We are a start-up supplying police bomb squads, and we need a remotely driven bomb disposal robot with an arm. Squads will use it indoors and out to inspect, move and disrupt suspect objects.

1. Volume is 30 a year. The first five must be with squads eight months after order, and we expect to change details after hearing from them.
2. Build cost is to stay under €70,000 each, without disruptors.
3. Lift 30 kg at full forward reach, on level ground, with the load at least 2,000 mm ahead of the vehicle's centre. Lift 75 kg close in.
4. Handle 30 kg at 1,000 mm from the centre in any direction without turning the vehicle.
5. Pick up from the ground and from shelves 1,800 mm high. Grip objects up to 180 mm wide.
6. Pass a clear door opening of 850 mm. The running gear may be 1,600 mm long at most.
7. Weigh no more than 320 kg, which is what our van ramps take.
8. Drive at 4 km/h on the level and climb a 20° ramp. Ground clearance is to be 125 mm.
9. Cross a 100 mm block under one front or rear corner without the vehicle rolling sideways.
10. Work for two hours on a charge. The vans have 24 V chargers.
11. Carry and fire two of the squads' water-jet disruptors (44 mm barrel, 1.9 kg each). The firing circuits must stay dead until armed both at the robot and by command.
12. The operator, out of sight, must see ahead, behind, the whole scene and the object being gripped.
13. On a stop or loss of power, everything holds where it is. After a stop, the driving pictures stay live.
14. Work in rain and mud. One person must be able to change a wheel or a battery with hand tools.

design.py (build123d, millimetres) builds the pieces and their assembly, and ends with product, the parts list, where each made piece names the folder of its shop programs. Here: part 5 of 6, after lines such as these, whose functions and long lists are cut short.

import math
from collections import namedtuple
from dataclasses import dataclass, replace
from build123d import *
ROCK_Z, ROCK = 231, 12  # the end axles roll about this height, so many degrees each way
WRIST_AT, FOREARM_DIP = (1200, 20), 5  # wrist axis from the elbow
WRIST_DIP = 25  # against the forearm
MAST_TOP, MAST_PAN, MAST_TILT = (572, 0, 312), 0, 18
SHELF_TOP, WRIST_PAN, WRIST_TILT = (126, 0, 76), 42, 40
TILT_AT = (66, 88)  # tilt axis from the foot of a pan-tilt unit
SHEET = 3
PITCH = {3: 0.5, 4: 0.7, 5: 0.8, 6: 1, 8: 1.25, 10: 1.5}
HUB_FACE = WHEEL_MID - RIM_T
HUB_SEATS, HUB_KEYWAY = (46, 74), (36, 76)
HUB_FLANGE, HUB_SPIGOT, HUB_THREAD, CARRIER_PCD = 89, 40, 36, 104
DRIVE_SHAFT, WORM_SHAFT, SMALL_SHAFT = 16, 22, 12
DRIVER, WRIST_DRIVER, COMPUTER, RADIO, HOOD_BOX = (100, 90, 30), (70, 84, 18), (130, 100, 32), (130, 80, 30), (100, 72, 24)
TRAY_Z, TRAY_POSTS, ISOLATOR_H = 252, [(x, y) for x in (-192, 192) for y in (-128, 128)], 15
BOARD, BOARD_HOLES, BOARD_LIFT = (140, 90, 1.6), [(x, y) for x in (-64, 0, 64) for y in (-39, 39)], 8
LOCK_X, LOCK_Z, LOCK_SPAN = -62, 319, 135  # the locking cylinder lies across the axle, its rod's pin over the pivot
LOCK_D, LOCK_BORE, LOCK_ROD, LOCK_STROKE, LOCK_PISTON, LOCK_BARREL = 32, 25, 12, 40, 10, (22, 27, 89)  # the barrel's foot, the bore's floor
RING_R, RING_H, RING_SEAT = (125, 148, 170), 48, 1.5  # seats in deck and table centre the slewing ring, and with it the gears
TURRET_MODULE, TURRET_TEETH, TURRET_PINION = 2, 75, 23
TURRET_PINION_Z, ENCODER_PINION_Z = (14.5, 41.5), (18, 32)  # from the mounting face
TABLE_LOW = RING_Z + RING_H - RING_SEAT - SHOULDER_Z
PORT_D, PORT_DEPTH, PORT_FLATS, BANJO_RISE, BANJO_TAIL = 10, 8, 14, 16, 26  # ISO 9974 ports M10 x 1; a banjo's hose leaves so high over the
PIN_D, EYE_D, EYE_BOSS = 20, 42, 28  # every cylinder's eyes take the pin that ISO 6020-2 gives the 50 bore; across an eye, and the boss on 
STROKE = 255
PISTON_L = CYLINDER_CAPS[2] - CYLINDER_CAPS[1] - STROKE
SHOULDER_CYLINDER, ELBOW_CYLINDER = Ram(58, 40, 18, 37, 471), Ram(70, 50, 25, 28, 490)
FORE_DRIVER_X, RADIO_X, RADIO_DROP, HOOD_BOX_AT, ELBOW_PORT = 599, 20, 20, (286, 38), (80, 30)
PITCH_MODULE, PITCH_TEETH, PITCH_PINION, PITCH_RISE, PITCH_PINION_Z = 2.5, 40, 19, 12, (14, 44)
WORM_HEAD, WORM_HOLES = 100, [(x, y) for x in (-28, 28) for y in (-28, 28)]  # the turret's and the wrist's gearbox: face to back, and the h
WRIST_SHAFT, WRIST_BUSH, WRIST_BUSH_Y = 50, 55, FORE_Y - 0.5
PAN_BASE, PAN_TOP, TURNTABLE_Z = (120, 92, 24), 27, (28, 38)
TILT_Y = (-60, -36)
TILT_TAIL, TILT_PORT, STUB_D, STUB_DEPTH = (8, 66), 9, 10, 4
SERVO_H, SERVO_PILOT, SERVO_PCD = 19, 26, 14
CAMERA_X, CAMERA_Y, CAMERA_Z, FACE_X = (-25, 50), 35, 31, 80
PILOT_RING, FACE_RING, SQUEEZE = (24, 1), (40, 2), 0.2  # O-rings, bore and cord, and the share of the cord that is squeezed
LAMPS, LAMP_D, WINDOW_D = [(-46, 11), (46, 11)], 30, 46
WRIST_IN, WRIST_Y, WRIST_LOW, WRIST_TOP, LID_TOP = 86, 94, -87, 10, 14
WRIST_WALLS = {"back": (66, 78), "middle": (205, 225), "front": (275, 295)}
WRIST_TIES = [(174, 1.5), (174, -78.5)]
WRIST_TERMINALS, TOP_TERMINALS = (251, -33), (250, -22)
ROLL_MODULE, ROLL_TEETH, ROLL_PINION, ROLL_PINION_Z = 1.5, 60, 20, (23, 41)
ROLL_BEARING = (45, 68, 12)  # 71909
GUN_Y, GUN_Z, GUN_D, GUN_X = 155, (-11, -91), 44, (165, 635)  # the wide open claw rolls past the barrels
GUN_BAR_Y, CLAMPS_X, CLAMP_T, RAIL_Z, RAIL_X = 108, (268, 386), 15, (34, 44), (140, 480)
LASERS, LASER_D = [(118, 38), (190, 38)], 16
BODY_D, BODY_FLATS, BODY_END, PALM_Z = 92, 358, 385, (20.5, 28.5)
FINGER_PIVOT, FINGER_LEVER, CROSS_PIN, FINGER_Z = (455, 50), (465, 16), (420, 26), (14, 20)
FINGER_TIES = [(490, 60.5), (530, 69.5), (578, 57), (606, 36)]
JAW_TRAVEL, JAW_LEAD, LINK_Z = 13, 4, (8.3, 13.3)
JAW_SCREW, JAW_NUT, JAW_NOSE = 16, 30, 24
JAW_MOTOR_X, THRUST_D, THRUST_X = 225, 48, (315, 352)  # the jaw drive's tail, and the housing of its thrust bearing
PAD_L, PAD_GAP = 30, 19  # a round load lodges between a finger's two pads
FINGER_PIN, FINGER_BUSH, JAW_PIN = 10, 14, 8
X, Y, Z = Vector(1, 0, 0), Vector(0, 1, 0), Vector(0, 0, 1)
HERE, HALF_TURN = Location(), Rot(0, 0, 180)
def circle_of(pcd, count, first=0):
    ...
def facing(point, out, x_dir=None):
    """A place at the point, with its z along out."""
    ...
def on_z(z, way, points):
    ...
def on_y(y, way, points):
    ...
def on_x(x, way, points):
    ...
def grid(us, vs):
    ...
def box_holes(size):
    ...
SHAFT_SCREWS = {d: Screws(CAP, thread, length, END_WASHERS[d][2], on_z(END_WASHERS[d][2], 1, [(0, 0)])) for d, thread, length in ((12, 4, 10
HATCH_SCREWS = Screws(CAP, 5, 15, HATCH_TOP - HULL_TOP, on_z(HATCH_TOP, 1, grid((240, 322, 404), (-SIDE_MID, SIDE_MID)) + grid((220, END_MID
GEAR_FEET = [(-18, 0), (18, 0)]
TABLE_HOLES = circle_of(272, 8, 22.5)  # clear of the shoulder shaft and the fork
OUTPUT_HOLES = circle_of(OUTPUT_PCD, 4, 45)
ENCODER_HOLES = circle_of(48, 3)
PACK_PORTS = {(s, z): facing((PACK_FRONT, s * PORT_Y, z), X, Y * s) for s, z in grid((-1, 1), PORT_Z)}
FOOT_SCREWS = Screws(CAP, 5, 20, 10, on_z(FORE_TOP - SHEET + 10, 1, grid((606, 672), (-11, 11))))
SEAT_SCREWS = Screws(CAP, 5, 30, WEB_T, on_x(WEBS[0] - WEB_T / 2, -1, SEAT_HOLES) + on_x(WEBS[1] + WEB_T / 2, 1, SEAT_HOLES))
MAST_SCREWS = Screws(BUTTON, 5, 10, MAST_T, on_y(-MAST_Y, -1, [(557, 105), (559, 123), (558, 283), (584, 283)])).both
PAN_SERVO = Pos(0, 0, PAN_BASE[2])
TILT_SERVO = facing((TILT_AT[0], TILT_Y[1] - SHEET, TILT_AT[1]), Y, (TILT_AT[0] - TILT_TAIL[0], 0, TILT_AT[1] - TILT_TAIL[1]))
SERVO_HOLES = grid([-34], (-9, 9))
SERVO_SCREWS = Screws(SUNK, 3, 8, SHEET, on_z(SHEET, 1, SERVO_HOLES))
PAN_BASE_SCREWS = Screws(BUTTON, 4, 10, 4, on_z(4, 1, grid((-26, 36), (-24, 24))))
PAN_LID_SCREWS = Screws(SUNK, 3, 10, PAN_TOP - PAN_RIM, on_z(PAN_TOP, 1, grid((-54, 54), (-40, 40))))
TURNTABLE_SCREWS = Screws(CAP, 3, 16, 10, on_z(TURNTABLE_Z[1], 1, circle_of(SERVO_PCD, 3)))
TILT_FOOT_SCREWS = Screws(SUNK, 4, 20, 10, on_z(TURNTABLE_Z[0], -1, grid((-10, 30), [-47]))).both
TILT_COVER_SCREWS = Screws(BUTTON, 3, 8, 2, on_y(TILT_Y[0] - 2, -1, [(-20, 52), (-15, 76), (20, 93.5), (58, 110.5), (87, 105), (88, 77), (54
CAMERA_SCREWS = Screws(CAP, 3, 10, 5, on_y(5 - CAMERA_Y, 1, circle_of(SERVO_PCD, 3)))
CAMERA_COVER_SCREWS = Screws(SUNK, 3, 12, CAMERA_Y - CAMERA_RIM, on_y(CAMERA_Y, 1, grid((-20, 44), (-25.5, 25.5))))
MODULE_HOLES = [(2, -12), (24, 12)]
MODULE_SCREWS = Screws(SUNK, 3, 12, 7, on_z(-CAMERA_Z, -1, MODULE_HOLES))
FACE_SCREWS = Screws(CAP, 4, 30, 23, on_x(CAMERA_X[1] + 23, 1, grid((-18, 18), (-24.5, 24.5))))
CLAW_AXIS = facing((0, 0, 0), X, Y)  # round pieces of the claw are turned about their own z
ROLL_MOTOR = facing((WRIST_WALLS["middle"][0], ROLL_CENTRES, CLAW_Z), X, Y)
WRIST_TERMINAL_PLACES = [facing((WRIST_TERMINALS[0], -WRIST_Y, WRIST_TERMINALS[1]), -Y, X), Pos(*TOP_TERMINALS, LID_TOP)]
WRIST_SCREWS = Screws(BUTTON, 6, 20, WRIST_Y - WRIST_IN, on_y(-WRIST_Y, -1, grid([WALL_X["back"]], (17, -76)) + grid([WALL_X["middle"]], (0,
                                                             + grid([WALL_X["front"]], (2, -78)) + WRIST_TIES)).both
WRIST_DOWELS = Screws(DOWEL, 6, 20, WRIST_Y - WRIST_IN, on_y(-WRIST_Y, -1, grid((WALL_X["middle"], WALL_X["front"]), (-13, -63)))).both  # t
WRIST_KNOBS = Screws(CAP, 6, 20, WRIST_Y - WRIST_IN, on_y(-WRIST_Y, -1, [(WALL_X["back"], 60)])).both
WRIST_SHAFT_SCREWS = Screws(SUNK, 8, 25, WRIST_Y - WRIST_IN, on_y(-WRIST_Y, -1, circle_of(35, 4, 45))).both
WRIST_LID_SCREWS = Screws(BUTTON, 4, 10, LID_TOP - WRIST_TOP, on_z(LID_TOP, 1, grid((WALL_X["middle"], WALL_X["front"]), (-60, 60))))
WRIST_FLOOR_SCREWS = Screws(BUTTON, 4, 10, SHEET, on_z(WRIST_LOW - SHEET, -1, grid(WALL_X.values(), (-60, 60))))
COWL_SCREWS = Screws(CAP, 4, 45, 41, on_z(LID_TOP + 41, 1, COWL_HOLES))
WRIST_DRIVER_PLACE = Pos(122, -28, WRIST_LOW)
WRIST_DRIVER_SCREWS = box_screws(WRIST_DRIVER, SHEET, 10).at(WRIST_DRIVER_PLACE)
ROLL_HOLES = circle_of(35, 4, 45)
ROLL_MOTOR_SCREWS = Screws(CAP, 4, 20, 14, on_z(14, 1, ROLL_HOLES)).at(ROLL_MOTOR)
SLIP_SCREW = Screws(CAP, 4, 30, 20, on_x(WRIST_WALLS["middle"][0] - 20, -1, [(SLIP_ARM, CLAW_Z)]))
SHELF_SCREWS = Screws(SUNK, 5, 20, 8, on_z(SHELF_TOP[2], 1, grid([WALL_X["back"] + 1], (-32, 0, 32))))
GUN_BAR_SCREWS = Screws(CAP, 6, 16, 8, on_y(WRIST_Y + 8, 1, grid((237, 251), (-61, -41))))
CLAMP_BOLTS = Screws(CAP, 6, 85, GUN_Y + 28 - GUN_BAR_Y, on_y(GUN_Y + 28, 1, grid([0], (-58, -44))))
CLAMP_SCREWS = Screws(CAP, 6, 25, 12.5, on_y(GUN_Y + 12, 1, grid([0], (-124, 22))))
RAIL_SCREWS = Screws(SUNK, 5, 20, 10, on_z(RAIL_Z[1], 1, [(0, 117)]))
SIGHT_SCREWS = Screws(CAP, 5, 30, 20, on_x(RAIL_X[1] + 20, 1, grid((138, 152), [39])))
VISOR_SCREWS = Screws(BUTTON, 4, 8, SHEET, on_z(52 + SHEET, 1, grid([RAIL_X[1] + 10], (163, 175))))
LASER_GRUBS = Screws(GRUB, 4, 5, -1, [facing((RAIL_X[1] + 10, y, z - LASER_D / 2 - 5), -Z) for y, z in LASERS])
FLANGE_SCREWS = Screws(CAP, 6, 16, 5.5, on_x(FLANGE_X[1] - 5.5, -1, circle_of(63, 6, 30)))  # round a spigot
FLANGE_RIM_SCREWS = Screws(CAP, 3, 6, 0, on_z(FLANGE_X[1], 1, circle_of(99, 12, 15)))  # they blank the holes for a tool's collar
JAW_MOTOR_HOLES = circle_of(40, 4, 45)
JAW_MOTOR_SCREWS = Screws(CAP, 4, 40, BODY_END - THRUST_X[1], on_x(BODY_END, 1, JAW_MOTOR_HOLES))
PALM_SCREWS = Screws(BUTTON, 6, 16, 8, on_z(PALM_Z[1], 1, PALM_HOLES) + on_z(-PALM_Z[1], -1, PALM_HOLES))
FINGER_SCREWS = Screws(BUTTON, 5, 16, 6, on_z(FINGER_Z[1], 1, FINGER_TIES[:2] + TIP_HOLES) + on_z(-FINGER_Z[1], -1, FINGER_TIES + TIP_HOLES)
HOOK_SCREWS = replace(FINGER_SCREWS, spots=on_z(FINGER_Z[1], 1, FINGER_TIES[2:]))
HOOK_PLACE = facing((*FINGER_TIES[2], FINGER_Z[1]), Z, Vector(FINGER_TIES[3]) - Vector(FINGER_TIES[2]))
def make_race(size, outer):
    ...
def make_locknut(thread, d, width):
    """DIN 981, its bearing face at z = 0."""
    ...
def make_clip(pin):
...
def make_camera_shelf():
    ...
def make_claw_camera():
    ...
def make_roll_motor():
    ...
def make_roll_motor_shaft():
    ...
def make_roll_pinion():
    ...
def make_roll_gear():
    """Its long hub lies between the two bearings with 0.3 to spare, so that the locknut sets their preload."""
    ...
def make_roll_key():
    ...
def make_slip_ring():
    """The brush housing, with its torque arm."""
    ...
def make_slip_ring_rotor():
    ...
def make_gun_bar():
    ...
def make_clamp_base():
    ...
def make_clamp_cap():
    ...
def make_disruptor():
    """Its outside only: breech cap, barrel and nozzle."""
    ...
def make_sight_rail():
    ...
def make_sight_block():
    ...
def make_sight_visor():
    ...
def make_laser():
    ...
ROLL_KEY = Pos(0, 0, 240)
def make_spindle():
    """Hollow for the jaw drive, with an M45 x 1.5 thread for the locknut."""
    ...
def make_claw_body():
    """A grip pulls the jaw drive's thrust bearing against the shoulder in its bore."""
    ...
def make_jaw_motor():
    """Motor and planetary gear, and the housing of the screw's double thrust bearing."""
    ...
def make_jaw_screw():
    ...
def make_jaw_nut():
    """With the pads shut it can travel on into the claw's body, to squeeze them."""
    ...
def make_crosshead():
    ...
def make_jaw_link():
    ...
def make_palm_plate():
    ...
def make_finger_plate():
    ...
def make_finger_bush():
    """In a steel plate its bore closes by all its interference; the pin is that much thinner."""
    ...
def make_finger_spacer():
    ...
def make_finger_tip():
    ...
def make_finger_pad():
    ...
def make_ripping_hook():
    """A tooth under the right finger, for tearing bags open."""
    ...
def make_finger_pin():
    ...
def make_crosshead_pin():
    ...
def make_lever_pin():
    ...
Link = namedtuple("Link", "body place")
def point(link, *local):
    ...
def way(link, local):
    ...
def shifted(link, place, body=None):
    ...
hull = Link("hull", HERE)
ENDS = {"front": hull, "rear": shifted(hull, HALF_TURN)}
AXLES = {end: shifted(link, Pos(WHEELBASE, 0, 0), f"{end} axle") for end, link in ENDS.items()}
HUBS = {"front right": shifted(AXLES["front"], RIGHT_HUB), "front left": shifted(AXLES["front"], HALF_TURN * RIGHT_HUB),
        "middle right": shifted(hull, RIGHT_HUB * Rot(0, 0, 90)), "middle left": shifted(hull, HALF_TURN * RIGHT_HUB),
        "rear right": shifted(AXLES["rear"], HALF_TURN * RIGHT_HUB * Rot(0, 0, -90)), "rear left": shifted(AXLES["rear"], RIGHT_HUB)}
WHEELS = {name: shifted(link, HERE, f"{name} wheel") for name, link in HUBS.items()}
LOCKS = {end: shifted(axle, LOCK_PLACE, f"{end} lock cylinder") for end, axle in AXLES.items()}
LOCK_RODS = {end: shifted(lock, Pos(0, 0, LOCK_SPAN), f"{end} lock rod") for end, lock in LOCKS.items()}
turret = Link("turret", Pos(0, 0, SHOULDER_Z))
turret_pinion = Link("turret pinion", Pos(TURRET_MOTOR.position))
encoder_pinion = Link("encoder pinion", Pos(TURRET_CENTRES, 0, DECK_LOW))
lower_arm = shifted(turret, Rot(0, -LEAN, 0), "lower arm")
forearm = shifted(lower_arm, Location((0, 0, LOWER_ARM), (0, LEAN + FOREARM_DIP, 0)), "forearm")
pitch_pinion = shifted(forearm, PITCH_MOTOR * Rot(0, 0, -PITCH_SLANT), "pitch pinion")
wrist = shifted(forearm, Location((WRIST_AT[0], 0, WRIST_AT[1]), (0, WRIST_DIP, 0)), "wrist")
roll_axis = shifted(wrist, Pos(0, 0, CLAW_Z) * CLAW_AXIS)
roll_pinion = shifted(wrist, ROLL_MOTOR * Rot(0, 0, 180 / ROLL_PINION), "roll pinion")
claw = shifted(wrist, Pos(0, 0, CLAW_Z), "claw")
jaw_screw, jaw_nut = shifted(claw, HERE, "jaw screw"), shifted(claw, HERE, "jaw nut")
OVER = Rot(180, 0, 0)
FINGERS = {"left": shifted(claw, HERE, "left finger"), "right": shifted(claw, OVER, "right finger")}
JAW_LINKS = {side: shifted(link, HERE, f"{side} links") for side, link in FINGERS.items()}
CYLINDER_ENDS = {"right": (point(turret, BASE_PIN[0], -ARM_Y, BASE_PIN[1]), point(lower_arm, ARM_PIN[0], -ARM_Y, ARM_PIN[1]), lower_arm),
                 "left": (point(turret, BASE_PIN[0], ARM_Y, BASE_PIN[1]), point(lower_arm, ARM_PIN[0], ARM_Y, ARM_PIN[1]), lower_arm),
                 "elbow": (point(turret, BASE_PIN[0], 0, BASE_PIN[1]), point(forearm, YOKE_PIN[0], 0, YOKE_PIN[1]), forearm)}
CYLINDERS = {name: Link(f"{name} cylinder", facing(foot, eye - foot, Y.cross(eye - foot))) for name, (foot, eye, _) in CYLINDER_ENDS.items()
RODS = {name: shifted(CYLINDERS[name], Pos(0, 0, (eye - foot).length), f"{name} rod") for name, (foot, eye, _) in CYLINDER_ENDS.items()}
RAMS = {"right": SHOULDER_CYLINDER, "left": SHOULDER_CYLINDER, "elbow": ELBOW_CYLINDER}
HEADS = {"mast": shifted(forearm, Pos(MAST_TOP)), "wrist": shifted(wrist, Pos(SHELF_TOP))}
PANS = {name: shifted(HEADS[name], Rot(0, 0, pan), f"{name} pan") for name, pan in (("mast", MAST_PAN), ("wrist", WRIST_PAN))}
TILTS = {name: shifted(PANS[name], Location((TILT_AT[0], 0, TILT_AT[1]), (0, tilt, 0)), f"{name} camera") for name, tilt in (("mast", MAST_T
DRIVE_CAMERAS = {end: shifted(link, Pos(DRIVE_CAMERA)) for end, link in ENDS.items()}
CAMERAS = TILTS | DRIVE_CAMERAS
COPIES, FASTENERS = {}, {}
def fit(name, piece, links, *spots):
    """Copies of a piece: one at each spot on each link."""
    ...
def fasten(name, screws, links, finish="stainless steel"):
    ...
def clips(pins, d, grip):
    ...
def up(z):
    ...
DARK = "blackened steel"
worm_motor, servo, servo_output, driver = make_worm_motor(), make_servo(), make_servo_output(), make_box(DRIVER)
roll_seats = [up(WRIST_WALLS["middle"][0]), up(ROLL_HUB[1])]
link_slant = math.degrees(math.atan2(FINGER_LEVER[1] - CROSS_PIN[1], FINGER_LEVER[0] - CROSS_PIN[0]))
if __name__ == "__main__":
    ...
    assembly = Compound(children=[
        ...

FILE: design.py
        *fit("Pitch pinion", make_pitch_pinion(), pitch_pinion),  # Pitch pinion
        *fit("Wrist bush", make_wrist_bush(), forearm, *on_y(-WRIST_BUSH_Y, -1, [WRIST_AT]), *on_y(WRIST_BUSH_Y, 1, [WRIST_AT])),  # Wrist bush
        *fit("Mast seat", make_mast_seat(), forearm),  # Mast seat
        *fasten("Seat screw", SEAT_SCREWS, forearm),  # Seat screw
        *fit("Mast foot", make_mast_foot(), forearm),  # Mast foot
        *fasten("Foot screw", FOOT_SCREWS, forearm, DARK),  # Foot screw
        *fit("Mast", make_mast(), forearm, MAST_PLACE),  # Mast
        *fit("Cable clip", make_cable_clip(), forearm, Pos(MAST_CABLE_X, 0, 173)),  # Cable clip
        *fit("Mast head", make_mast_head(), forearm),  # Mast head
        *fasten("Mast screw", MAST_SCREWS, forearm, DARK),  # Mast screw

        *fit("Pan base", make_pan_base(), HEADS),  # Pan base
        *fasten("Pan base screw", PAN_BASE_SCREWS, HEADS),  # Pan base screw
        *fit("Elbow plug", plug, HEADS, PAN_PLUG),  # Elbow plug
        *fit("Pan gasket", make_pan_gasket(), HEADS),  # Pan gasket
        *fit("Pan lid", make_pan_lid(), HEADS),  # Pan lid
        *fasten("Pan lid screw", PAN_LID_SCREWS, HEADS),  # Pan lid screw
        *fit("Pan servo", servo, HEADS, PAN_SERVO),  # Pan servo
        *fit("Pilot O-ring", pilot_ring := make_o_ring(*PILOT_RING), HEADS, PAN_SERVO * up(SHEET / 2)),  # Pilot O-ring
        *fasten("Pan servo screw", SERVO_SCREWS.at(PAN_SERVO), HEADS),  # Pan servo screw
        *fit("Pan servo output", servo_output, PANS, PAN_SERVO),  # Pan servo output
        *fit("Pan washer", make_pan_washer(), HEADS, up(PAN_TOP)),  # Pan washer
        *fit("Turntable", make_turntable(), PANS),  # Turntable
        *fasten("Turntable screw", TURNTABLE_SCREWS, PANS),  # Turntable screw
        *fit("Tilt housing", make_tilt_housing(), PANS),  # Tilt housing
        *fasten("Tilt foot screw", TILT_FOOT_SCREWS, PANS),  # Tilt foot screw
        *fit("Idler housing", make_idler_housing(), PANS),  # Idler housing
        *fit("Tilt stub", make_tilt_stub(), PANS, *on_y(SHEET - TILT_Y[1], 1, [TILT_AT])),  # Tilt stub
        *fit("Tilt cover", make_tilt_cover(), PANS, HERE, Pos(0, 2 - 2 * TILT_Y[0], 0)),  # Tilt cover
        *fasten("Tilt cover screw", TILT_COVER_SCREWS, PANS),  # Tilt cover screw
        *fit("Tilt servo", servo, PANS, TILT_SERVO),  # Tilt servo
        *fit("Pilot O-ring", pilot_ring, PANS, TILT_SERVO * up(SHEET / 2)),  # Pilot O-ring
        *fit("Tilt grommet", make_grommet(TILT_PORT, SHEET, 2), PANS, *on_y(TILT_Y[1], 1, [TILT_TAIL])),  # Tilt grommet
        *fasten("Tilt servo screw", SERVO_SCREWS.at(TILT_SERVO), PANS),  # Tilt servo screw
        *fit("Tilt servo output", servo_output, TILTS, facing((0, TILT_Y[1] - SHEET, 0), Y, X)),  # Tilt servo output
        *fasten("Camera screw", CAMERA_SCREWS, TILTS),  # Camera screw
        *fit("Camera body", make_camera_body(), TILTS),  # Camera body
        *fit("Driving camera body", make_driving_camera_body(), DRIVE_CAMERAS),  # Driving camera body
        *fit("Camera gasket", make_camera_gasket(), CAMERAS),  # Camera gasket
        *fit("Camera cover", make_camera_cover(), CAMERAS),  # Camera cover
        *fasten("Camera cover screw", CAMERA_COVER_SCREWS, CAMERAS),  # Camera cover screw
        *fit("Camera gland", make_gland(12, 4), DRIVE_CAMERAS, *on_x(CAMERA_X[0], -1, [(0, 0)])),  # Camera gland
        *fit("Camera module", make_camera_module(), CAMERAS),  # Camera module
        *fasten("Module screw", MODULE_SCREWS, CAMERAS),  # Module screw
        *fit("Camera face", make_camera_face(), CAMERAS),  # Camera face
        *fit("Face O-ring", make_o_ring(*FACE_RING), CAMERAS, *on_x(CAMERA_X[1] + (1 - SQUEEZE) * FACE_RING[1] / 2, -1, [(0, 0)])),  # Face O-ring
        *fasten("Face screw", FACE_SCREWS, CAMERAS),  # Face screw
        *fit("Window", make_window(), CAMERAS, *on_x(FACE_X - 12, 1, [(0, 0)])),  # Window
        *fit("Lamp", make_lamp(), CAMERAS, *on_x(FACE_X - 20, 1, LAMPS)),  # Lamp

        *fit("Wrist shaft", make_wrist_shaft(), wrist, WRIST_SHAFT_PLACE),  # Wrist shaft
        *fit("Pitch key", make_pitch_key(), wrist, WRIST_SHAFT_PLACE * PITCH_KEY),  # Pitch key
        *fit("Pitch gear", make_pitch_gear(), wrist, pitch_gear := WRIST_SHAFT_PLACE * up(-PITCH_GEAR_Y)),  # Pitch gear
        *fasten("Pitch set screw", PITCH_GRUB.at(pitch_gear), wrist),  # Pitch set screw
        *fit("Right wrist plate", make_right_wrist_plate(), wrist),  # Right wrist plate
        *fit("Left wrist plate", make_left_wrist_plate(), wrist),  # Left wrist plate
        *fasten("Wrist shaft screw", WRIST_SHAFT_SCREWS, wrist, DARK),  # Wrist shaft screw
        *fasten("Wrist screw", WRIST_SCREWS, wrist),  # Wrist screw
        *fasten("Wrist dowel", WRIST_DOWELS, wrist, DARK),  # Wrist dowel
        *fit("Knob", knob, wrist, *WRIST_KNOBS.spots),  # Knob
        *fit("Wrist back", make_wrist_back(), wrist),  # Wrist back
        *fit("Wrist gland", make_gland(12, 7), wrist, *on_x(WRIST_WALLS["back"][1], 1, [(HARNESS_Y, HARNESS_Z)])),  # Wrist gland
        *fit("Signal gland", make_gland(16, 10), wrist, *on_x(WRIST_WALLS["back"][1], 1, [(SIGNALS_Y, HARNESS_Z)])),  # Signal gland
        *fit("Wrist middle", make_wrist_middle(), wrist),  # Wrist middle
        *fit("Wrist front", make_wrist_front(), wrist),  # Wrist front
        *fit("Wrist tie", make_wrist_tie(), wrist, *on_y(0, 1, WRIST_TIES)),  # Wrist tie
        *fit("Wrist lid", make_wrist_lid(), wrist),  # Wrist lid
        *fasten("Wrist lid screw", WRIST_LID_SCREWS, wrist),  # Wrist lid screw
        *fit("Lid grommet", make_grommet(14, LID_TOP - WRIST_TOP, 4), wrist, *on_z(LID_TOP, 1, [CAMERA_PORT, SIGHT_PORT, TOP_TERMINALS])),  # Lid grommet
        *fit("Side grommet", make_grommet(14, WRIST_Y - WRIST_IN, 4), wrist, WRIST_TERMINAL_PLACES[0]),  # Side grommet
        *fit("Floor grommet", make_grommet(14, SHEET, 4), wrist, *on_z(WRIST_LOW - SHEET, -1, [FLOOR_PORT])),  # Floor grommet
        *fit("Wrist cowl", make_wrist_cowl(), wrist),  # Wrist cowl
        *fasten("Cowl screw", COWL_SCREWS, wrist, DARK),  # Cowl screw
        *fit("Wrist floor", make_wrist_floor(), wrist),  # Wrist floor
        *fasten("Wrist floor screw", WRIST_FLOOR_SCREWS, wrist, DARK),  # Wrist floor screw
        *fit("Wrist driver", make_box(WRIST_DRIVER), wrist, WRIST_DRIVER_PLACE),  # Wrist driver
        *fasten("Driver screw", WRIST_DRIVER_SCREWS, wrist),  # Driver screw
        *fit("Camera shelf", make_camera_shelf(), wrist),  # Camera shelf
        *fasten("Shelf screw", SHELF_SCREWS, wrist),  # Shelf screw
        *fit("Claw camera", make_claw_camera(), wrist, Pos(*CLAW_CAMERA, WRIST_LOW - SHEET)),  # Claw camera
        *fit("Roll motor", make_roll_motor(), wrist, ROLL_MOTOR),  # Roll motor
        *fasten("Roll motor screw", ROLL_MOTOR_SCREWS, wrist),  # Roll motor screw
        *fit("Roll motor shaft", make_roll_motor_shaft(), roll_pinion),  # Roll motor shaft
        *fit("Roll pinion", make_roll_pinion(), roll_pinion),  # Roll pinion
        *fit("Roll bearing outer", make_race(ROLL_BEARING, True), roll_axis, *roll_seats),  # Roll bearing outer
        *fit("Roll bearing inner", make_race(ROLL_BEARING, False), shifted(roll_axis, HERE, "claw"), *roll_seats),  # Roll bearing inner
        *fit("Slip ring", make_slip_ring(), roll_axis),  # Slip ring
        *fasten("Slip ring screw", SLIP_SCREW, wrist),  # Slip ring screw
        *fit("Gun bar", make_gun_bar(), wrist),  # Gun bar
        *fasten("Gun bar screw", GUN_BAR_SCREWS, wrist),  # Gun bar screw
        *fit("Clamp base", make_clamp_base(), wrist, *(clamps := [Pos(x, 0, 0) for x in CLAMPS_X])),  # Clamp base
        *fit("Clamp cap", make_clamp_cap(), wrist, *clamps),  # Clamp cap
        *fasten("Clamp bolt", CLAMP_BOLTS.at(*clamps), wrist),  # Clamp bolt
        *fasten("Clamp screw", CLAMP_SCREWS.at(*clamps), wrist),  # Clamp screw
        *fit("Disruptor", make_disruptor(), wrist, *on_x(GUN_X[0], 1, grid([GUN_Y], GUN_Z))),  # Disruptor
        *fit("Sight rail", make_sight_rail(), wrist),  # Sight rail
        *fasten("Rail screw", RAIL_SCREWS.at(*clamps), wrist),  # Rail screw
        *fit("Sight block", make_sight_block(), wrist),  # Sight block
        *fasten("Sight screw", SIGHT_SCREWS, wrist),  # Sight screw
        *fit("Sight visor", make_sight_visor(), wrist),  # Sight visor
        *fasten("Visor screw", VISOR_SCREWS, wrist),  # Visor screw
        *fit("Laser", make_laser(), wrist, *on_x(RAIL_X[1] + 20, 1, LASERS)),  # Laser
        *fasten("Laser set screw", LASER_GRUBS, wrist),  # Laser set screw

        *fit("Spindle", make_spindle(), claw, CLAW_AXIS),  # Spindle
        *fit("Roll key", make_roll_key(), claw, CLAW_AXIS * ROLL_KEY),  # Roll key
        *fit("Roll gear", make_roll_gear(), claw, CLAW_AXIS),  # Roll gear
        *fit("Spindle locknut", make_locknut(45, 65, 10), claw, CLAW_AXIS * roll_seats[0]),  # Spindle locknut
        *fit("Slip ring rotor", make_slip_ring_rotor(), claw, CLAW_AXIS),  # Slip ring rotor
        *fit("Claw body", make_claw_body(), claw, CLAW_AXIS),  # Claw body
        *fasten("Flange screw", FLANGE_SCREWS, claw),  # Flange screw
        *fasten("Flange rim screw", FLANGE_RIM_SCREWS.at(CLAW_AXIS), claw),  # Flange rim screw
        *fit("Jaw motor", make_jaw_motor(), claw, CLAW_AXIS),  # Jaw motor
        *fasten("Jaw motor screw", JAW_MOTOR_SCREWS, claw),  # Jaw motor screw
        *fit("Jaw ball screw", make_jaw_screw(), jaw_screw, CLAW_AXIS),  # Jaw ball screw
        *fit("Jaw ball nut", make_jaw_nut(), jaw_nut, CLAW_AXIS),  # Jaw ball nut
        *fit("Crosshead", make_crosshead(), jaw_nut, Pos(CROSS_PIN[0], 0, 0)),  # Crosshead
        *fit("Palm plate", make_palm_plate(), claw, HERE, OVER),  # Palm plate
        *fasten("Palm screw", PALM_SCREWS, claw),  # Palm screw
        *fit("Finger pin", make_finger_pin(), claw, *(finger_pins := on_z(PALM_Z[1], 1, grid(FINGER_PIVOT[:1], (FINGER_PIVOT[1], -FINGER_PIVOT[1]))))),  # Finger pin
        *fit("Finger clip", make_clip(FINGER_PIN), claw, *clips(finger_pins, FINGER_PIN, 2 * PALM_Z[1])),  # Finger clip
        *fit("Jaw link", make_jaw_link(), JAW_LINKS, *(Location((*CROSS_PIN, z), (0, 0, link_slant)) for z in (LINK_Z[0], -LINK_Z[1]))),  # Jaw link
        *fit("Crosshead pin", make_crosshead_pin(), JAW_LINKS, cross_pin := Pos(*CROSS_PIN, LINK_Z[1])),  # Crosshead pin
        *fit("Lever pin", make_lever_pin(), JAW_LINKS, lever_pin := Pos(*FINGER_LEVER, FINGER_Z[1]) * HALF_TURN),  # Lever pin
        *fit("Link clip", make_clip(JAW_PIN), JAW_LINKS, *clips([cross_pin], JAW_PIN, 2 * LINK_Z[1]), *clips([lever_pin], JAW_PIN, 2 * FINGER_Z[1])),  # Link clip
        *fit("Finger plate", make_finger_plate(), FINGERS, HERE, up(-sum(FINGER_Z))),  # Finger plate
        *fit("Finger bush", make_finger_bush(), FINGERS, Pos(*FINGER_PIVOT), Pos(*FINGER_PIVOT, -sum(FINGER_Z))),  # Finger bush
        *fit("Finger spacer", make_finger_spacer(), FINGERS, *on_z(0, 1, FINGER_TIES)),  # Finger spacer
        *fit("Finger tip", make_finger_tip(), FINGERS),  # Finger tip
        *fit("Finger pad", make_finger_pad(), FINGERS, HERE, Pos(-PAD_L - PAD_GAP, 0, 0)),  # Finger pad
        *fasten("Finger screw", FINGER_SCREWS, FINGERS),  # Finger screw
        *fit("Ripping hook", make_ripping_hook(), FINGERS["right"], HOOK_PLACE),  # Ripping hook
        *fasten("Finger screw", HOOK_SCREWS.at(up(SHEET)), FINGERS["right"]),  # Finger screw
        *fasten("Finger screw", HOOK_SCREWS, FINGERS["left"]),  # Finger screw
    ])

    # ============================================================ Pieces
    ALU, ALU_HARD, ALU_SHEET = "aluminium 6061-T6", "aluminium 7075-T6", "aluminium 5052-H32"
    BLACK, BRIGHT, GREY = "#24272a paint", "aluminium", "#6f7377 paint"

    MADE = [(ALU, BLACK, ["Hull side", "Hull end", "Bulkhead", "Bay end", "Hatch", "Deck", "Camera shoe", "Axle back", "Axle front", "Axle cheek", "Axle nose", "Hub carrier", "Turret table",
                          "Cheek spacer", "Cross bar", "Forearm web", "Forearm tie", "Forearm back", "Aerial plate", "Accessory mount", "Mast foot", "Mast", "Mast head", "Pan base",
                          "Tilt housing", "Idler housing", "Camera body", "Driving camera body", "Camera cover",
                          "Wrist back", "Wrist middle", "Wrist front", "Wrist tie", "Camera shelf", "Gun bar", "Sight block"]),
            (ALU_HARD, BLACK, ["Inner cheek", "Outer cheek", "Fork lug", "Right beam", "Left beam", "Right beam cover", "Left beam cover", "Right forearm plate", "Left forearm plate",
                               "Right forearm cheek", "Left forearm cheek", "Elbow hub", "Yoke", "Yoke lug", "Right wrist plate", "Left wrist plate", "Lock anchor"]),
            (ALU_HARD, "black anodised aluminium", ["Wrist shaft"]),
            (ALU_SHEET, BLACK, ["Mudguard", "Camera guard", "Axle lid", "Axle floor", "Skirt", "Forearm lid", "Forearm floor", "Forearm hood", "Nose cover", "Tilt cover",
                                "Wrist lid", "Wrist floor", "Rotor plate"]),
            (ALU_SHEET, BRIGHT, ["Inner rim", "Outer rim", "Battery strap", "Tray", "Pan lid", "Sight visor", "Beam plate"]),
            (ALU, BRIGHT, ["Hub cap", "Battery stop", "Mast seat", "Tray post", "Turntable", "Camera face", "Clamp base", "Clamp cap", "Sight rail", "Pitch housing"]),
            (ALU_HARD, GREY, ["Claw body", "Palm plate", "Finger tip"]),
            ("stainless steel 304", "stainless steel", ["Finger plate", "Jaw link", "Ripping hook"]),
            ("stainless steel 303", "stainless steel", ["Shoulder shaft", "Pivot cap", "Finger spacer", "Knob", "Spindle", "Thrust washer"]),
            ("alloy steel 42CrMo4", "zinc steel", ["Hub shaft", "Stop pin", "Lock pin", "Base pin", "Arm pin", "Yoke pin", "Finger pin", "Crosshead", "Crosshead pin", "Lever pin"]),
            ("alloy steel 42CrMo4", "chrome", ["Axle pivot", "Elbow shaft"]),
            ("mild steel S235", BLACK, ["Floor"]),
            ("alloy steel 42CrMo4", DARK, ["Hub spacer", "Turret gear", "Turret pinion", "Pitch gear", "Pitch pinion", "Roll gear", "Roll pinion"]),
            ("phosphor bronze", "bronze", ["Finger bush", "Tilt stub"]),
            ("acetal (POM)", "black plastic", ["Encoder pinion", "Terminal plate", "Terminal backing", "Pan washer"]),
            ("rubber EPDM", "black rubber", ["Finger pad", "Camera gasket", "Pan gasket", "Rotor gasket"]),
            ("foam", "black rubber", ["Hatch gasket", "Strap pad"]),
            ("PA12", "black plastic", ["Wrist cowl", "Switch pod", "Vent cowl"]),
            ("FR4", "green plastic", ["Power board"])]

    def thread(d, pitch, start, end, male=True):
        return {"male": male, "d": d, "pitch": pitch, "from": start, "to": end}

    def stud(d, pitch, depth):
        return [thread(d, pitch, (0, 0, 0), (0, 0, -depth))]

    def tapped(d, points, z0, z1):
        return [thread(d, PITCH[d], (x, y, z0), (x, y, z1), False) for x, y in points]

    def bought(what, grams, finish="black paint", threads=(), **more):
        return {"bought": what, "grams": grams, "finish": finish, **({"threads": threads} if threads else {}), **more}

    WHEEL_MOTOR = "brushless motor 24 V 350 W with planetary gearbox 50:1, power-off brake and Hall sensors"
    TURRET_DRIVE = "DC motor 24 V 150 W with worm gearbox and 90 mm planetary output stage 450:1 160 Nm, slip clutch and power-off brake"
    PITCH_DRIVE = "DC motor 24 V 150 W with worm gearbox and 90 mm planetary output stage 700:1 160 Nm, slip clutch, power-off brake and multi-turn absolute encoder"
    ROLL_DRIVE = "DC motor 24 V 60 W with planetary gearbox 133:1, power-off brake and encoder"
    JAW_DRIVE = "DC motor 24 V 40 W with planetary gearbox 246:1, ball screw 16 x 4 and thrust bearing for 12 kN, brake and encoder"
    # Stalled against its relief valve, a shoulder rod bears 11.9 kN and the elbow rod 24.5; fully out, as bare rods from pin to pin, they would buckle at 20 and 70
    SHOULDER_DRIVE, ELBOW_DRIVE = (f"hydraulic cylinder actuator 160 bar, bore {ram.bore}, rod {ram.rod}, stroke {STROKE}, eyes {PIN_D} H8, with load-holding valves, "
                                   "a pressure sensor in each chamber behind them, and stroke sensor, CAN" for ram in (SHOULDER_CYLINDER, ELBOW_CYLINDER))
    AXLE_LOCK = "self-contained hydraulic axle locking cylinder actuator, holds 12 kN, bore 25, rod 12, stroke 40, normally shut solenoid seat valves 350 bar IP67 24 V 12 W"
    SERVO = "self-locking worm-geared servo actuator IP67 12 V 6 W 2 Nm with position sensor and slip ring"
    ENCODER = "multi-turn absolute encoder 58 mm CANopen 24 V 1 W"
    SLEWING_RING = "four-point slewing ring bearing 250 x 340 x 48, sealed, aluminium rings on steel race wires"
    HUB_RACE, ROLL_RACE = "ball bearing 6206-2RS 30 x 62 x 16", "angular contact ball bearing 71909-2RS 45 x 68 x 12"
    SLIP_RING, COLLECTOR = "slip ring 8 ways 5 A", "sealed slip ring 36 ways: 4 x 30 A, 8 x 5 A, signals and network"
    POST = "insulated binding post M5 10 A with solder spill"
    box_threads = lambda size: tapped(4, box_holes(size), 0, 10)
    end_thread = lambda d, hub: tapped(SHAFT_SCREWS[d].d, [(0, 0)], hub[1] - 0.5, hub[1] - SHAFT_SCREWS[d].length - 0.5)
    worm_threads = tapped(8, OUTPUT_HOLES, 0, -17) + tapped(6, WORM_HOLES, -WORM_HEAD, 17 - WORM_HEAD)
    port_threads = lambda spots: [thread(PORT_D, 1, spot.position, (spot * up(-PORT_DEPTH - 1)).position, False) for spot in spots]
    foot_threads = lambda ram: port_threads(foot_port(ram, side, k) for side, k in grid((-1, 1), (0, 1)))
    locknut = lambda size, d, width, grams: bought(f"locknut DIN 981 {size} M{d} x 1.5, self-locking", grams, "steel", [thread(d, 1.5, (0, 0, 0), (0, 0, -width), False)])
    BOUGHT = {
        "Tyre": bought("pneumatic knobby tyre 16 x 7 - 8 with inner tube", 3600, "black rubber", material="rubber NR"),
        "Valve": bought("tyre valve TR13 with a stem bent 45 degrees", 10, "black rubber", material="rubber EPDM"),
        "Wheel motor": bought(WHEEL_MOTOR, 4100), "Wheel motor shaft": bought(WHEEL_MOTOR, 120, "steel"),
        "Hub bearing outer": bought(HUB_RACE, 120, "steel"), "Hub bearing inner": bought(HUB_RACE, 80, "steel"),
        "Pinion washer": bought("large washer 4.3 x 16 x 1.5", 2, "stainless steel"),
        "Worm shaft washer": bought("large washer ISO 7094 9 x 28 x 3", 13, "stainless steel"),
        "Hub seal": bought("radial lip seal DIN 3760 40 x 62 x 7", 18, "black rubber", material="rubber NBR"),
        "Hub locknut": locknut("KM6", 30, 7, 40), "Pivot locknut": locknut("KM6", 30, 7, 40), "Spindle locknut": locknut("KM9", 45, 10, 120),
        "Hatch screw": bought("shoulder screw 6 x 6, M5", 5, DARK, [thread(5, 0.8, (0, 0, -HATCH_SCREWS.grip), (0, 0, -HATCH_SCREWS.length))]),
        "Vent": bought("screw-in membrane vent M12 IP67", 3, "black plastic", stud(12, 1.5, 10)),
        "Gas outlet": bought("battery degassing outlet M12 with hose barb and sintered flame arrester", 6, "black plastic", stud(12, 1.5, 10)),
        "Charging socket": bought("sealed charging socket M16 24 V 20 A with cap", 40, DARK, stud(16, 1.5, 14)),
        "Battery": bought("sealed AGM lead-acid battery 12 V 60 Ah, case LB2, with central degassing and hose elbow", 17500, "dark grey plastic"),
        "Wheel driver": bought("two-channel brushless motor driver 24 V 2 x 40 A with brake and solenoid outputs, CAN", 450, DARK, box_threads(DRIVER)),
        "Arm driver": bought("potted four-channel motor driver IP67 24 V 4 x 25 A with brake, valve and 12 V outputs and sensor inputs, CAN", 450, DARK, box_threads(DRIVER)),
        "Wrist driver": bought("potted two-channel motor driver IP67 24 V 2 x 8 A with brake and 12 V outputs, CAN", 180, DARK, box_threads(WRIST_DRIVER)),
        "Computer": bought("fanless vehicle computer 24 V 15 W with video encoder and CAN", 750, BRIGHT, box_threads(COMPUTER)),
        "Radio": bought("data and video radio IP67 12 V 8 W with network switch and sealed sockets", 420, BRIGHT, box_threads(RADIO)),
        "Video encoder": bought("four-channel network video encoder IP67 24 V 8 W with 12 V camera supplies and pan-tilt bus ports", 260, DARK, box_threads(HOOD_BOX)),
        "Firing unit": bought("six-channel firing unit IP67 24 V 10 W, isolated, coded arm and fire stages in series, outputs shorted until armed", 280, DARK, box_threads(HOOD_BOX)),
        "Tilt sensor": bought("two-axis inclinometer 24 V 1 W, CAN", 70, DARK, tapped(4, GEAR_FEET, 0, 10)),
        "Axle lock": bought(AXLE_LOCK, 950, DARK), "Lock rod": bought(AXLE_LOCK, 160, "chrome"),
        **{f"{where} bush": bought(f"self-lubricating polymer flanged bush ISO 3547 {size}", grams, "dark grey plastic")
           for where, size, grams in (("Axle", "40 x 44 x 14", 7), ("Arm", "30 x 34 x 37", 12), ("Wrist", "50 x 55 x 10", 8))},
        "Contactor": bought("hermetically sealed main contactor 300 A, coil 24 V 4 W", 430, "black plastic", tapped(4, GEAR_FEET, 0, 10)),
        "Main fuse": bought("bolt-down fuses 300 A and 20 A, 32 V, in one holder", 90, "black plastic", tapped(4, GEAR_FEET, 0, 10)),
        "Bus block": bought("two-pole distribution block 300 A with six fused outlets", 320, "black plastic", tapped(4, GEAR_FEET, 0, 10)),
        "Isolator": bought("rubber isolator 16 x 15 M5 male-female", 9, "black rubber", stud(5, 0.8, 10) + tapped(5, [(0, 0)], ISOLATOR_H, 7)),
        "Standoff": bought("hexagon standoff M3 x 8 male-female", 2, "brass", stud(3, 0.5, 5) + tapped(3, [(0, 0)], BOARD_LIFT, 1.5)),
        "Radio standoff": bought("hexagon standoff M4 x 20 male-female", 7, "brass", stud(4, 0.7, 6) + tapped(4, [(0, 0)], RADIO_DROP, RADIO_DROP - 8.5)),
        "Stop button": bought("emergency stop button 16 mm IP67 24 V 3 A, normally closed", 40, "#c0281e plastic", stud(16, 1.5, 18)),
        "Key switch": bought("key switch 16 mm IP67 24 V 6 A", 45, DARK, stud(16, 1.5, 18)),
        "Arming key": bought("two-pole safe/arm key switch 16 mm IP67 24 V 6 A", 45, DARK, stud(16, 1.5, 18)),
        **{f"{where} grommet": bought(f"rubber grommet for a {hole} mm hole", 2, "black rubber", material="rubber EPDM")
           for where, hole in (("Arm", 20), ("Tilt", TILT_PORT), ("Lid", 14), ("Side", 14), ("Floor", 14))},
        **{f"{where} gland": {"bought": "GLAND M12", "finish": "black plastic"} for where in ("Hatch", "Axle", "Camera", "Wrist")},
        "Signal gland": {"bought": "GLAND M16", "finish": "black plastic"},  # its insert has a hole for each lead
        "Gland nut": bought("cable gland locknut M12 x 1.5", 2, "brass", [thread(12, 1.5, (0, 0, 0), (0, 0, 3), False)]),
        **{f"{where} O-ring": {"bought": f"ORING {bore}x{cord}", "finish": "black rubber"} for where, (bore, cord) in (("Pilot", PILOT_RING), ("Face", FACE_RING))},
        "Cable clip": bought("self-adhesive clip for a 5 mm cable", 1, "black plastic", material="PA6"),
        "Nose lips": bought("self-adhesive slit rubber strip 48 x 1", 14, "black rubber", material="rubber EPDM"),
        "Slewing ring outer": bought(SLEWING_RING, 2700, BRIGHT),
        "Slewing ring inner": bought(SLEWING_RING, 2400, BRIGHT, tapped(8, TABLE_HOLES, RING_H, RING_H - 20)),
        "Turret motor": bought(TURRET_DRIVE, 4900, threads=worm_threads), "Turret motor shaft": bought(TURRET_DRIVE, 120, "steel", end_thread(WORM_SHAFT, TURRET_PINION_Z)),
        "Pitch motor": bought(PITCH_DRIVE, 4900, threads=worm_threads), "Pitch motor shaft": bought(PITCH_DRIVE, 120, "steel", end_thread(WORM_SHAFT, PITCH_PINION_Z)),
        "Turret encoder": bought(ENCODER, 260, BRIGHT, tapped(4, ENCODER_HOLES, 0, -11)), "Encoder shaft": bought(ENCODER, 30, "steel", end_thread(SMALL_SHAFT, ENCODER_PINION_Z)),
        "Work lamp": bought("LED work lamp 12 V 5 W on a post with a foot flange", 250, BLACK),
        "Power pack": bought("micro hydraulic power pack 24 V 350 W, 1.6 l/min, relief 125 bar, 0.4 l bladder tank, two proportional valves, the shoulder's with 95 bar port reliefs", 5200,
                             threads=port_threads(PACK_PORTS.values())),
        "Banjo": bought("swaged banjo hose end 250 bar with hollow bolt M10 x 1, spacer and bonded seals", 40, "zinc steel", stud(PORT_D, 1, PORT_DEPTH)),
        "Port plug": bought("screw plug DIN 908 M10 x 1 with seal", 7, "zinc steel", stud(PORT_D, 1, PORT_DEPTH)),
        **{name: {"bought": size, "finish": "stainless steel"} for name, size in (("Finger clip", "DIN6799 8"), ("Link clip", "DIN6799 6"),
                                                                                  ("Lock clip", "DIN6799 8"), ("Rim nut", "ISO10511 M4"), ("Guard nut", "ISO7040 M5"))},
        "Pin clip": bought("DIN6799 15", 4, "stainless steel"),
        "Shoulder cylinder": bought(SHOULDER_DRIVE, 2800, BRIGHT, foot_threads(SHOULDER_CYLINDER)), "Shoulder rod": bought(SHOULDER_DRIVE, 1050, "chrome"),
        "Elbow cylinder": bought(ELBOW_DRIVE, 4000, BRIGHT, foot_threads(ELBOW_CYLINDER)), "Elbow rod": bought(ELBOW_DRIVE, 1950, "chrome"),
        "Tether socket": bought("sealed tether socket M16 with cap", 60, DARK, stud(16, 1.5, 14)),
        "Accessory socket": bought("sealed accessory socket M16 with cap", 50, DARK, stud(16, 1.5, 14)),
        "Elbow plug": bought("M12 panel socket with keyed right-angle plug, 8 ways 2 A", 35, "stainless steel", stud(12, 1, 10)),
        "Plug nut": {"bought": "ISO4035 M12x1"}, "Post nut": {"bought": "ISO4035 M5", "finish": "brass"},
        "Antenna": bought("whip antenna 378 mm on a spring base, M12 stud", 120, "black plastic", stud(12, 1.5, 13)),
        "GPS receiver": bought("GPS receiver puck 12 V 1 W, M12 stud", 200, "black plastic", stud(12, 1.5, 13)),
        "Red post": bought(POST, 8, "#b5301f plastic", stud(5, 0.8, 7)), "Return post": bought(POST, 8, "stainless steel", stud(5, 0.8, 7)),
        **{f"{axis} servo": bought(SERVO, 70, threads=tapped(3, SERVO_HOLES, 0, -8)) for axis in ("Pan", "Tilt")},
        **{f"{axis} servo output": bought(SERVO, 12, BRIGHT, tapped(3, circle_of(SERVO_PCD, 3), SHEET + 1, -4)) for axis in ("Pan", "Tilt")},
        "Camera module": bought("zoom block camera 12 V 3 W with lamp output", 110, threads=tapped(3, MODULE_HOLES, -24, -16)),
        "Window": bought("toughened glass window 45.8 x 3", 12, "clear", material="glass"),
        "Lamp": bought("sealed LED lamp with reflector 12 V 2 W", 18, "chrome"),
        "Claw camera": bought("miniature camera 12 V 1 W on an M6 post", 110, BLACK, stud(6, 1, -11)),
        "Pitch key": bought("parallel key DIN 6885 A 14 x 9 x 36", 33, "steel"), "Roll key": bought("parallel key DIN 6885 A 6 x 6 x 28", 8, "steel"),
        "Roll motor": bought(ROLL_DRIVE, 780, threads=tapped(4, ROLL_HOLES, 0, -9)), "Roll motor shaft": bought(ROLL_DRIVE, 30, "steel", end_thread(SMALL_SHAFT, ROLL_PINION_Z)),
        "Roll bearing outer": bought(ROLL_RACE, 75, "steel"), "Roll bearing inner": bought(ROLL_RACE, 55, "steel"),
        "Turret slip ring": bought(COLLECTOR, 420, DARK), "Turret slip ring rotor": bought(COLLECTOR, 480, DARK),
        "Slip ring": bought(SLIP_RING, 80, "black plastic"), "Slip ring rotor": bought(SLIP_RING, 40, BRIGHT),
        "Jaw motor": bought(JAW_DRIVE, 760, threads=tapped(4, JAW_MOTOR_HOLES, THRUST_X[1], THRUST_X[1] - 9)), "Jaw ball screw": bought(JAW_DRIVE, 160, "steel"),
        "Jaw ball nut": bought(JAW_DRIVE, 150, "steel", [thread(JAW_NOSE, 1, (0, 0, CROSS_PIN[0] - 8), (0, 0, CROSS_PIN[0] + 6))]),
        "Disruptor": bought("recoilless water-jet disruptor, 44 mm barrel", 1900, "#33363a paint"),
        "Laser": bought("aiming laser module 12 V 0.2 W", 30, "stainless steel"),
    }
    pieces = {name: {"folder": name.lower().replace(" ", "_"), "material": material, "finish": finish} for material, finish, names in MADE for name in names} | BOUGHT | FASTENERS
    pieces["Hub shaft"]["threads"] = [thread(HUB_THREAD, 1.5, (0, 0, HUB_FACE + 10.5), (0, 0, HUB_FACE + 24)), thread(30, 1.5, (0, 0, 36), (0, 0, 45.5))]
    pieces["Hub cap"]["threads"] = [thread(HUB_THREAD, 1.5, (0, 0, 0), (0, 0, 17.5), False)]
    pieces["Knob"]["threads"] = [thread(6, 1, (0, 0, -2), (0, 0, -20))]
    pieces["Wrist back"]["threads"] = [thread(6, 1, (spot * up(-WRIST_KNOBS.grip)).position, (spot * up(-22)).position, False) for spot in WRIST_KNOBS.spots]

    # ============================================================ Bodies and joins
    def copies(name, link=None, pick=None):
        found = [c for c in COPIES[name] if link is None or c.link.place == link.place]
        return found if pick is None else [found[k] for k in pick]

    def one(name, link=None, k=0):
        return copies(name, link)[k].name

    def joined(how, name, to, links):
        return [[c.name, one(to, link), how] for link in ([links] if isinstance(links, Link) else links.values()) for c in copies(name, link)]

    bodies = {}
    for copy in (c for some in COPIES.values() for c in some):
        bodies.setdefault(copy.link.body, []).append(copy.name)

    joins = [*joined("press", "Hub bearing outer", "Hub carrier", HUBS), *joined("press", "Hub bearing inner", "Hub shaft", HUBS), *joined("press", "Hub seal", "Hub carrier", HUBS),
             # The tube's air holds the beads and the valve against the rim
             *joined("press", "Tyre", "Outer rim", HUBS), *joined("press", "Tyre", "Inner rim", HUBS), *joined("press", "Valve", "Outer rim", HUBS),
             *joined("press", "Tilt stub", "Idler housing", PANS), *joined("press", "Stop pin", "Hull end", ENDS),
             *joined("press", "End dowel", "Hull end", ENDS), *joined("press", "Anchor dowel", "Hull end", ENDS),
             *joined("press", "Turret dowel", "Turret table", turret), *joined("press", "Yoke dowel", "Yoke", forearm), *joined("press", "Pitch housing dowel", "Pitch housing", forearm),
             *([dowel.name, one(walls[k // 2 % 2], link), "press"]
               for name, walls, links in (("Axle dowel", ("Axle back", "Axle front"), AXLES.values()), ("Wrist dowel", ("Wrist middle", "Wrist front"), [wrist]))
               for link in links for k, dowel in enumerate(copies(name, link))),
             *([f"Disruptor-{k}", f"Clamp {half}-{n}", "clamp"] for k, n in grid((1, 2), (1, 2)) for half in ("base", "cap")),
             *([one("Axle bush", axle, k), one(wall, axle), "press"] for axle in AXLES.values() for k, wall in enumerate(("Axle back", "Axle front"))),
             *([one("Arm bush", k=k), one("Left beam" if k > 1 else "Right beam"), "press"] for k in range(4)),
             ["Wrist bush-1", "Right forearm plate-1", "press"], ["Wrist bush-2", "Left forearm plate-1", "press"],
             ["Roll bearing outer-1", "Wrist middle-1", "press"], ["Roll bearing outer-2", "Wrist front-1", "press"],
             ["Roll bearing inner-1", "Spindle-1", "press"], ["Roll bearing inner-2", "Spindle-1", "press"],
             *([bush.name, plate.name, "press"] for bush, plate in zip(copies("Finger bush"), copies("Finger plate"))),
             ["Slip ring rotor-1", "Spindle-1", "glue"], ["Nose lips-1", "Nose cover-1", "glue"], ["Cable clip-1", "Mast-1", "glue"], *joined("glue", "Strap pad", "Battery strap", ENDS),
             *joined("glue", "Finger pad", "Finger tip", FINGERS), *joined("glue", "Window", "Camera face", CAMERAS), *joined("glue", "Lamp", "Camera face", CAMERAS)]

    # ============================================================ Joints and drives
    def hinge(name, on, moves, axis, at=(0, 0, 0), **more):
        return {"name": name, "type": "hinge", "on": on.body, "moves": moves.body, "at": point(moves, *at), "axis": way(moves, axis), **more}

    def drive(joint, case, output, rated, peak, speed, link=None, brake=True):
        return {"joint": joint, "by": [one(case, link), one(output, link)], "rated": rated, "peak": peak, "speed": speed, "brake": brake}

    # The controller also keeps the arm off hull, wheels and floor, and the elbow within its cylinder's stroke
    # It lets the wrist rise more than 40 degrees above the forearm only with the wrist camera within 30 degrees of straight ahead
    # Both axles are locked, at whatever angle the ground gives them, while the arm works, so the robot stands on its corner wheels, 1,030 by 560;
    # on rough ground only one lock is opened at a time, so the hull never flops. With 2.8 kN on one wheel a lock bears 9 kN on its lever of 88.
    # Load chart: the pressures are read inside the cylinders, so with the strokes and the turret's angle they give the arm's moment whether it lifts, lowers or is held.
    # On the level the controller allows the load 460 Nm about the front or rear wheels' line, 75 % of the 616 that tip the robot at full reach (ISO 10567): 30 kg at 2,080, 27 kg at 2,240.
    # It allows the whole arm 560 Nm sideways or while driving
    # (tips at 800 to 885), and less of both as the tilt sensor reads a slope: 30 kg at 2,080 within 22 degrees of slew, and all round within 1,200.
    # It also keeps the wrist's pitch within 300 Nm: 39 kg on a level claw, and 75 kg only with the claw at least 60 degrees down.
    EXTENDED = {name: round((eye - foot).length - RAMS[name].shut, 2) for name, (foot, eye, _) in CYLINDER_ENDS.items()}
    joints = [*(hinge(f"{end} axle", hull, axle, X, (0, 0, ROCK_Z), range=[-ROCK, ROCK], holds_by=[one("Axle lock", LOCKS[end]), one("Lock rod", LOCK_RODS[end])])
                for end, axle in AXLES.items()),
              *(hinge(f"{end} lock cylinder", AXLES[end], lock, X) for end, lock in LOCKS.items()),
              *(hinge(f"{end} lock", LOCKS[end], rod, Z, (0, 0, LOCK_BARREL[2] - LOCK_SPAN), type="slide", range=[-LOCK_STROKE / 2, LOCK_STROKE / 2]) for end, rod in LOCK_RODS.items()),
              *(hinge(f"{name} wheel", HUBS[name], wheel, Z if "left" in name else -Z, (0, 0, HUB_SEATS[1])) for name, wheel in WHEELS.items()),
              hinge("turret", hull, turret, Z, (0, 0, TABLE_LOW - 20), range=[-190, 190]),
              hinge("turret pinion", hull, turret_pinion, Z), hinge("encoder pinion", hull, encoder_pinion, Z),
              hinge("shoulder", turret, lower_arm, Y, range=[-22, 88], after={"elbow": -41}),
              hinge("elbow", lower_arm, forearm, Y, range=[-118, 2], after={"shoulder": 48, "turret": 90, "wrist pitch": -100}),
              *(hinge(f"{name} cylinder", turret, cylinder, Y) for name, cylinder in CYLINDERS.items()),
              *(hinge(f"{name} rod", CYLINDERS[name], rod, Z, (0, 0, PISTON_L - rod_length(RAMS[name])), type="slide", range=[-EXTENDED[name], STROKE - EXTENDED[name]])
                for name, rod in RODS.items()),
              hinge("wrist pitch", forearm, wrist, Y, range=[-90 - WRIST_DIP, 90 - WRIST_DIP], after={"elbow": -20}), hinge("pitch pinion", forearm, pitch_pinion, Z),
              hinge("claw roll", wrist, claw, X, (250, 0, 0)), hinge("roll pinion", wrist, roll_pinion, Z),
              hinge("jaws", claw, jaw_nut, X, (CROSS_PIN[0], 0, 0), type="slide", range=[0, JAW_TRAVEL]), hinge("jaw screw", claw, jaw_screw, X, (BODY_END, 0, 0)),
              *(hinge(f"{side} finger", claw, finger, Z, (*FINGER_PIVOT, 0)) for side, finger in FINGERS.items()),
              *(hinge(f"{side} links", jaw_nut, links, Z, (*CROSS_PIN, 0)) for side, links in JAW_LINKS.items()),
              *(hinge(f"{name} pan", HEADS[name], PANS[name], Z, (0, 0, PAN_TOP), range=[-180 - pan, 180 - pan]) for name, pan in (("mast", MAST_PAN), ("wrist", WRIST_PAN))),
              *(hinge(f"{name} tilt", PANS[name], TILTS[name], Y, (0, TILT_Y[1], 0), range=[-90 - tilt, 45 - tilt]) for name, tilt in (("mast", MAST_TILT), ("wrist", WRIST_TILT)))]
    loops = [*({"between": [RODS[name].body, link.body], "at": eye, "axis": Y} for name, (_, eye, link) in CYLINDER_ENDS.items()),
             *({"between": [rod.body, hull.body], "at": point(rod, 0, 0, 0), "axis": way(rod, X)} for rod in LOCK_RODS.values()),
             *({"between": [JAW_LINKS[side].body, finger.body], "at": point(finger, *FINGER_LEVER, 0), "axis": way(finger, Z)} for side, finger in FINGERS.items())]
    couples = [{"follows": "turret pinion", "drive": "turret", "ratio": -TURRET_TEETH / TURRET_PINION, "between": ["Turret pinion-1", "Turret gear-1"]},
               {"follows": "encoder pinion", "drive": "turret", "ratio": -TURRET_TEETH / TURRET_PINION, "between": ["Encoder pinion-1", "Turret gear-1"]},
               {"follows": "pitch pinion", "drive": "wrist pitch", "ratio": PITCH_TEETH / PITCH_PINION, "between": ["Pitch pinion-1", "Pitch gear-1"]},
               {"follows": "roll pinion", "drive": "claw roll", "ratio": -ROLL_TEETH / ROLL_PINION, "between": ["Roll pinion-1", "Roll gear-1"]},
               {"follows": "jaw screw", "drive": "jaws", "ratio": -360 / JAW_LEAD, "between": ["Jaw ball screw-1", "Jaw ball nut-1"], "unit": True}]
    drives = [*(drive(f"{name} wheel", "Wheel motor", "Wheel motor shaft", 50, 110, 378, hub) for name, hub in HUBS.items()),  # 1.1 Nm x 50 x 0.9; 4.8 km/h
              drive("turret", "Turret motor", "Turret motor shaft", 300, 400, 12),  # 0.5 Nm x 450 x 0.42 x 75/23; the clutch sets the peak
              drive("shoulder", "Shoulder cylinder", "Shoulder rod", 1520, 1900, 4),  # 76 and 95 bar in two 40 bores x 0.95, on the range's shortest lever, 84; one of the pair is named
              drive("elbow", "Elbow cylinder", "Elbow rod", 1180, 1480, 4) | {"with": "shoulder"},  # 100 and 125 bar in the 50 bore x 0.95, on the range's shortest lever, 63.5
              drive("wrist pitch", "Pitch motor", "Pitch motor shaft", 300, 340, 12),  # 0.5 Nm x 700 x 0.42 x 40/19; the clutch sets the peak
              drive("claw roll", "Roll motor", "Roll motor shaft", 40, 60, 48),  # 0.15 Nm x 133 x 0.7 x 3
              drive("jaws", "Jaw motor", "Jaw ball screw", 7000, 8000, 1.3),  # as the driver limits it: 550 N at the pads, which open 220 in ten seconds
              *({"joint": f"{name} {axis.lower()}", "by": [one(f"{axis} servo", k=k), one(f"{axis} servo output", k=k)], "rated": 2, "peak": 3, "speed": speed, "brake": True}
                for k, name in enumerate(HEADS) for axis, speed in (("Pan", 45), ("Tilt", 30)))]

    # ============================================================ Order of assembly
    def put(link, names, local=None, travel=300, pick=None):
        names = [names] if isinstance(names, str) else names
        step = {"put": [n for name in names for n in ([name] if name[0] == "@" else [c.name for c in copies(name, link, pick)])]}
        return step | ({"from": way(link, local), "travel": travel} if local is not None else {})

    def axial(link, *names, pick=None, travel=80, own=Z):
        """Screws, pins, bushes and plugs go in along their own axes; those that point one way make one step."""
        steps = []
        for name in names:
            ways = {}
            for c in copies(name, link, pick):
                ways.setdefault(tuple(round(v, 5) for v in way(Link(None, c.place), own)), []).append(c.name)
            steps += [{"put": some, "from": out, "travel": travel} for out, some in ways.items()]
        return steps

    def built(link, name, local, travel, *steps):
        return [{"group": name, "steps": list(steps)}, put(link, "@" + name, local, travel)]

    def hub_steps(name):
        hub, races = HUBS[name], ["Hub bearing outer", "Hub bearing inner"]
        return [put(hub, ["Wheel motor", "Wheel motor shaft"], Z),
                *built(hub, f"{name} hub", Z, 120, put(hub, "Hub carrier"), put(hub, races, -Z, pick=[0]), put(hub, "Hub spacer", Z), put(hub, races, Z, pick=[1]),
                       put(hub, "Hub seal", Z), put(hub, "Hub shaft", Z), put(hub, "Hub locknut", -Z), put(hub, "Drive peg", Z)),
                *axial(hub, "Carrier screw", travel=160)]

    def wheel_steps(name):
        hub = HUBS[name]
        return [*built(hub, f"{name} wheel", Z, 200, put(hub, "Outer rim"), *axial(hub, "Valve", own=-Z), put(hub, "Tyre", -Z), put(hub, "Inner rim", -Z),
                       *axial(hub, "Rim screw", "Rim nut", travel=110)),
                *axial(hub, "Hub cap", travel=130)]

    def axle_steps(end):
        link, axle, lock, rod = ENDS[end], AXLES[end], LOCKS[end], LOCK_RODS[end]
        return [*axial(link, "Axle pivot", "Pivot screw", "Stop pin", "Gas outlet", travel=200),
                *built(axle, f"{end} axle", X, 250, put(axle, "Axle back"), put(axle, "Axle cheek", -Y, pick=[0]), put(axle, "Axle front", Y), put(axle, "Axle cheek", Y, pick=[1]),
                       *axial(axle, "Axle screw", "Axle dowel", "Axle bush"), put(axle, "Axle floor", -Z), *axial(axle, "Axle lid screw", pick=range(6, 12))),
                put(link, "Thrust washer", X), put(link, "Pivot locknut", X), put(axle, "Axle nose", X), *axial(axle, "Nose screw"), *hub_steps(f"{end} right"), *hub_steps(f"{end} left"),
                *built(axle, f"{end} axle lid", Z, 300, put(axle, "Axle lid"), *axial(axle, "Axle gland", "Gland nut")), *axial(axle, "Axle lid screw", pick=range(6)),
                *axial(link, "Anchor dowel"), put(link, "Lock anchor", X), *axial(link, "Anchor screw"),
                {"put": [one("Axle lock", lock), one("Lock rod", rod)], "from": Z, "travel": 100},
                *(step for fork in (lock, rod) for step in (*axial(fork, "Lock pin"), *axial(fork, "Lock clip", own=-X, travel=25)))]

    def camera_steps(link):
        return [put(link, "Camera module", Y), *axial(link, "Module screw"), *built(link, f"sealed {one('Camera face', link)}", X, 300, put(link, "Camera face"), *axial(link, "Face O-ring")),
                *axial(link, "Face screw", "Window", "Lamp"), put(link, "Camera gasket", Y), put(link, "Camera cover", Y), *axial(link, "Camera cover screw")]

    def hatch_steps(end):
        link, camera = ENDS[end], DRIVE_CAMERAS[end]
        return [put(link, "Battery stop", Z), *axial(link, "Battery stop screw"), put(link, "Battery", Z),
                *built(link, f"{end} strap", Z, 300, put(link, "Battery strap"), *axial(link, "Strap pad", travel=5)), *axial(link, "Strap screw", travel=300), put(link, "Hatch gasket", Z),
                *built(link, f"{end} hatch", Z, 200, put(link, "Hatch"), *axial(link, "Vent", pick=[1]), *axial(link, "Vent cowl", "Vent cowl screw", "Guard stud", "Hatch gland"),
                       *built(link, f"{end} camera", Z, 200, put(camera, "Driving camera body"), *camera_steps(camera), *axial(camera, "Camera gland"), put(camera, "Camera shoe", -Z),
                              put(link, "Camera guard", -Z), *axial(camera, "Shoe screw")),
                       *axial(link, "Guard nut")),
                *axial(link, "Hatch screw")]
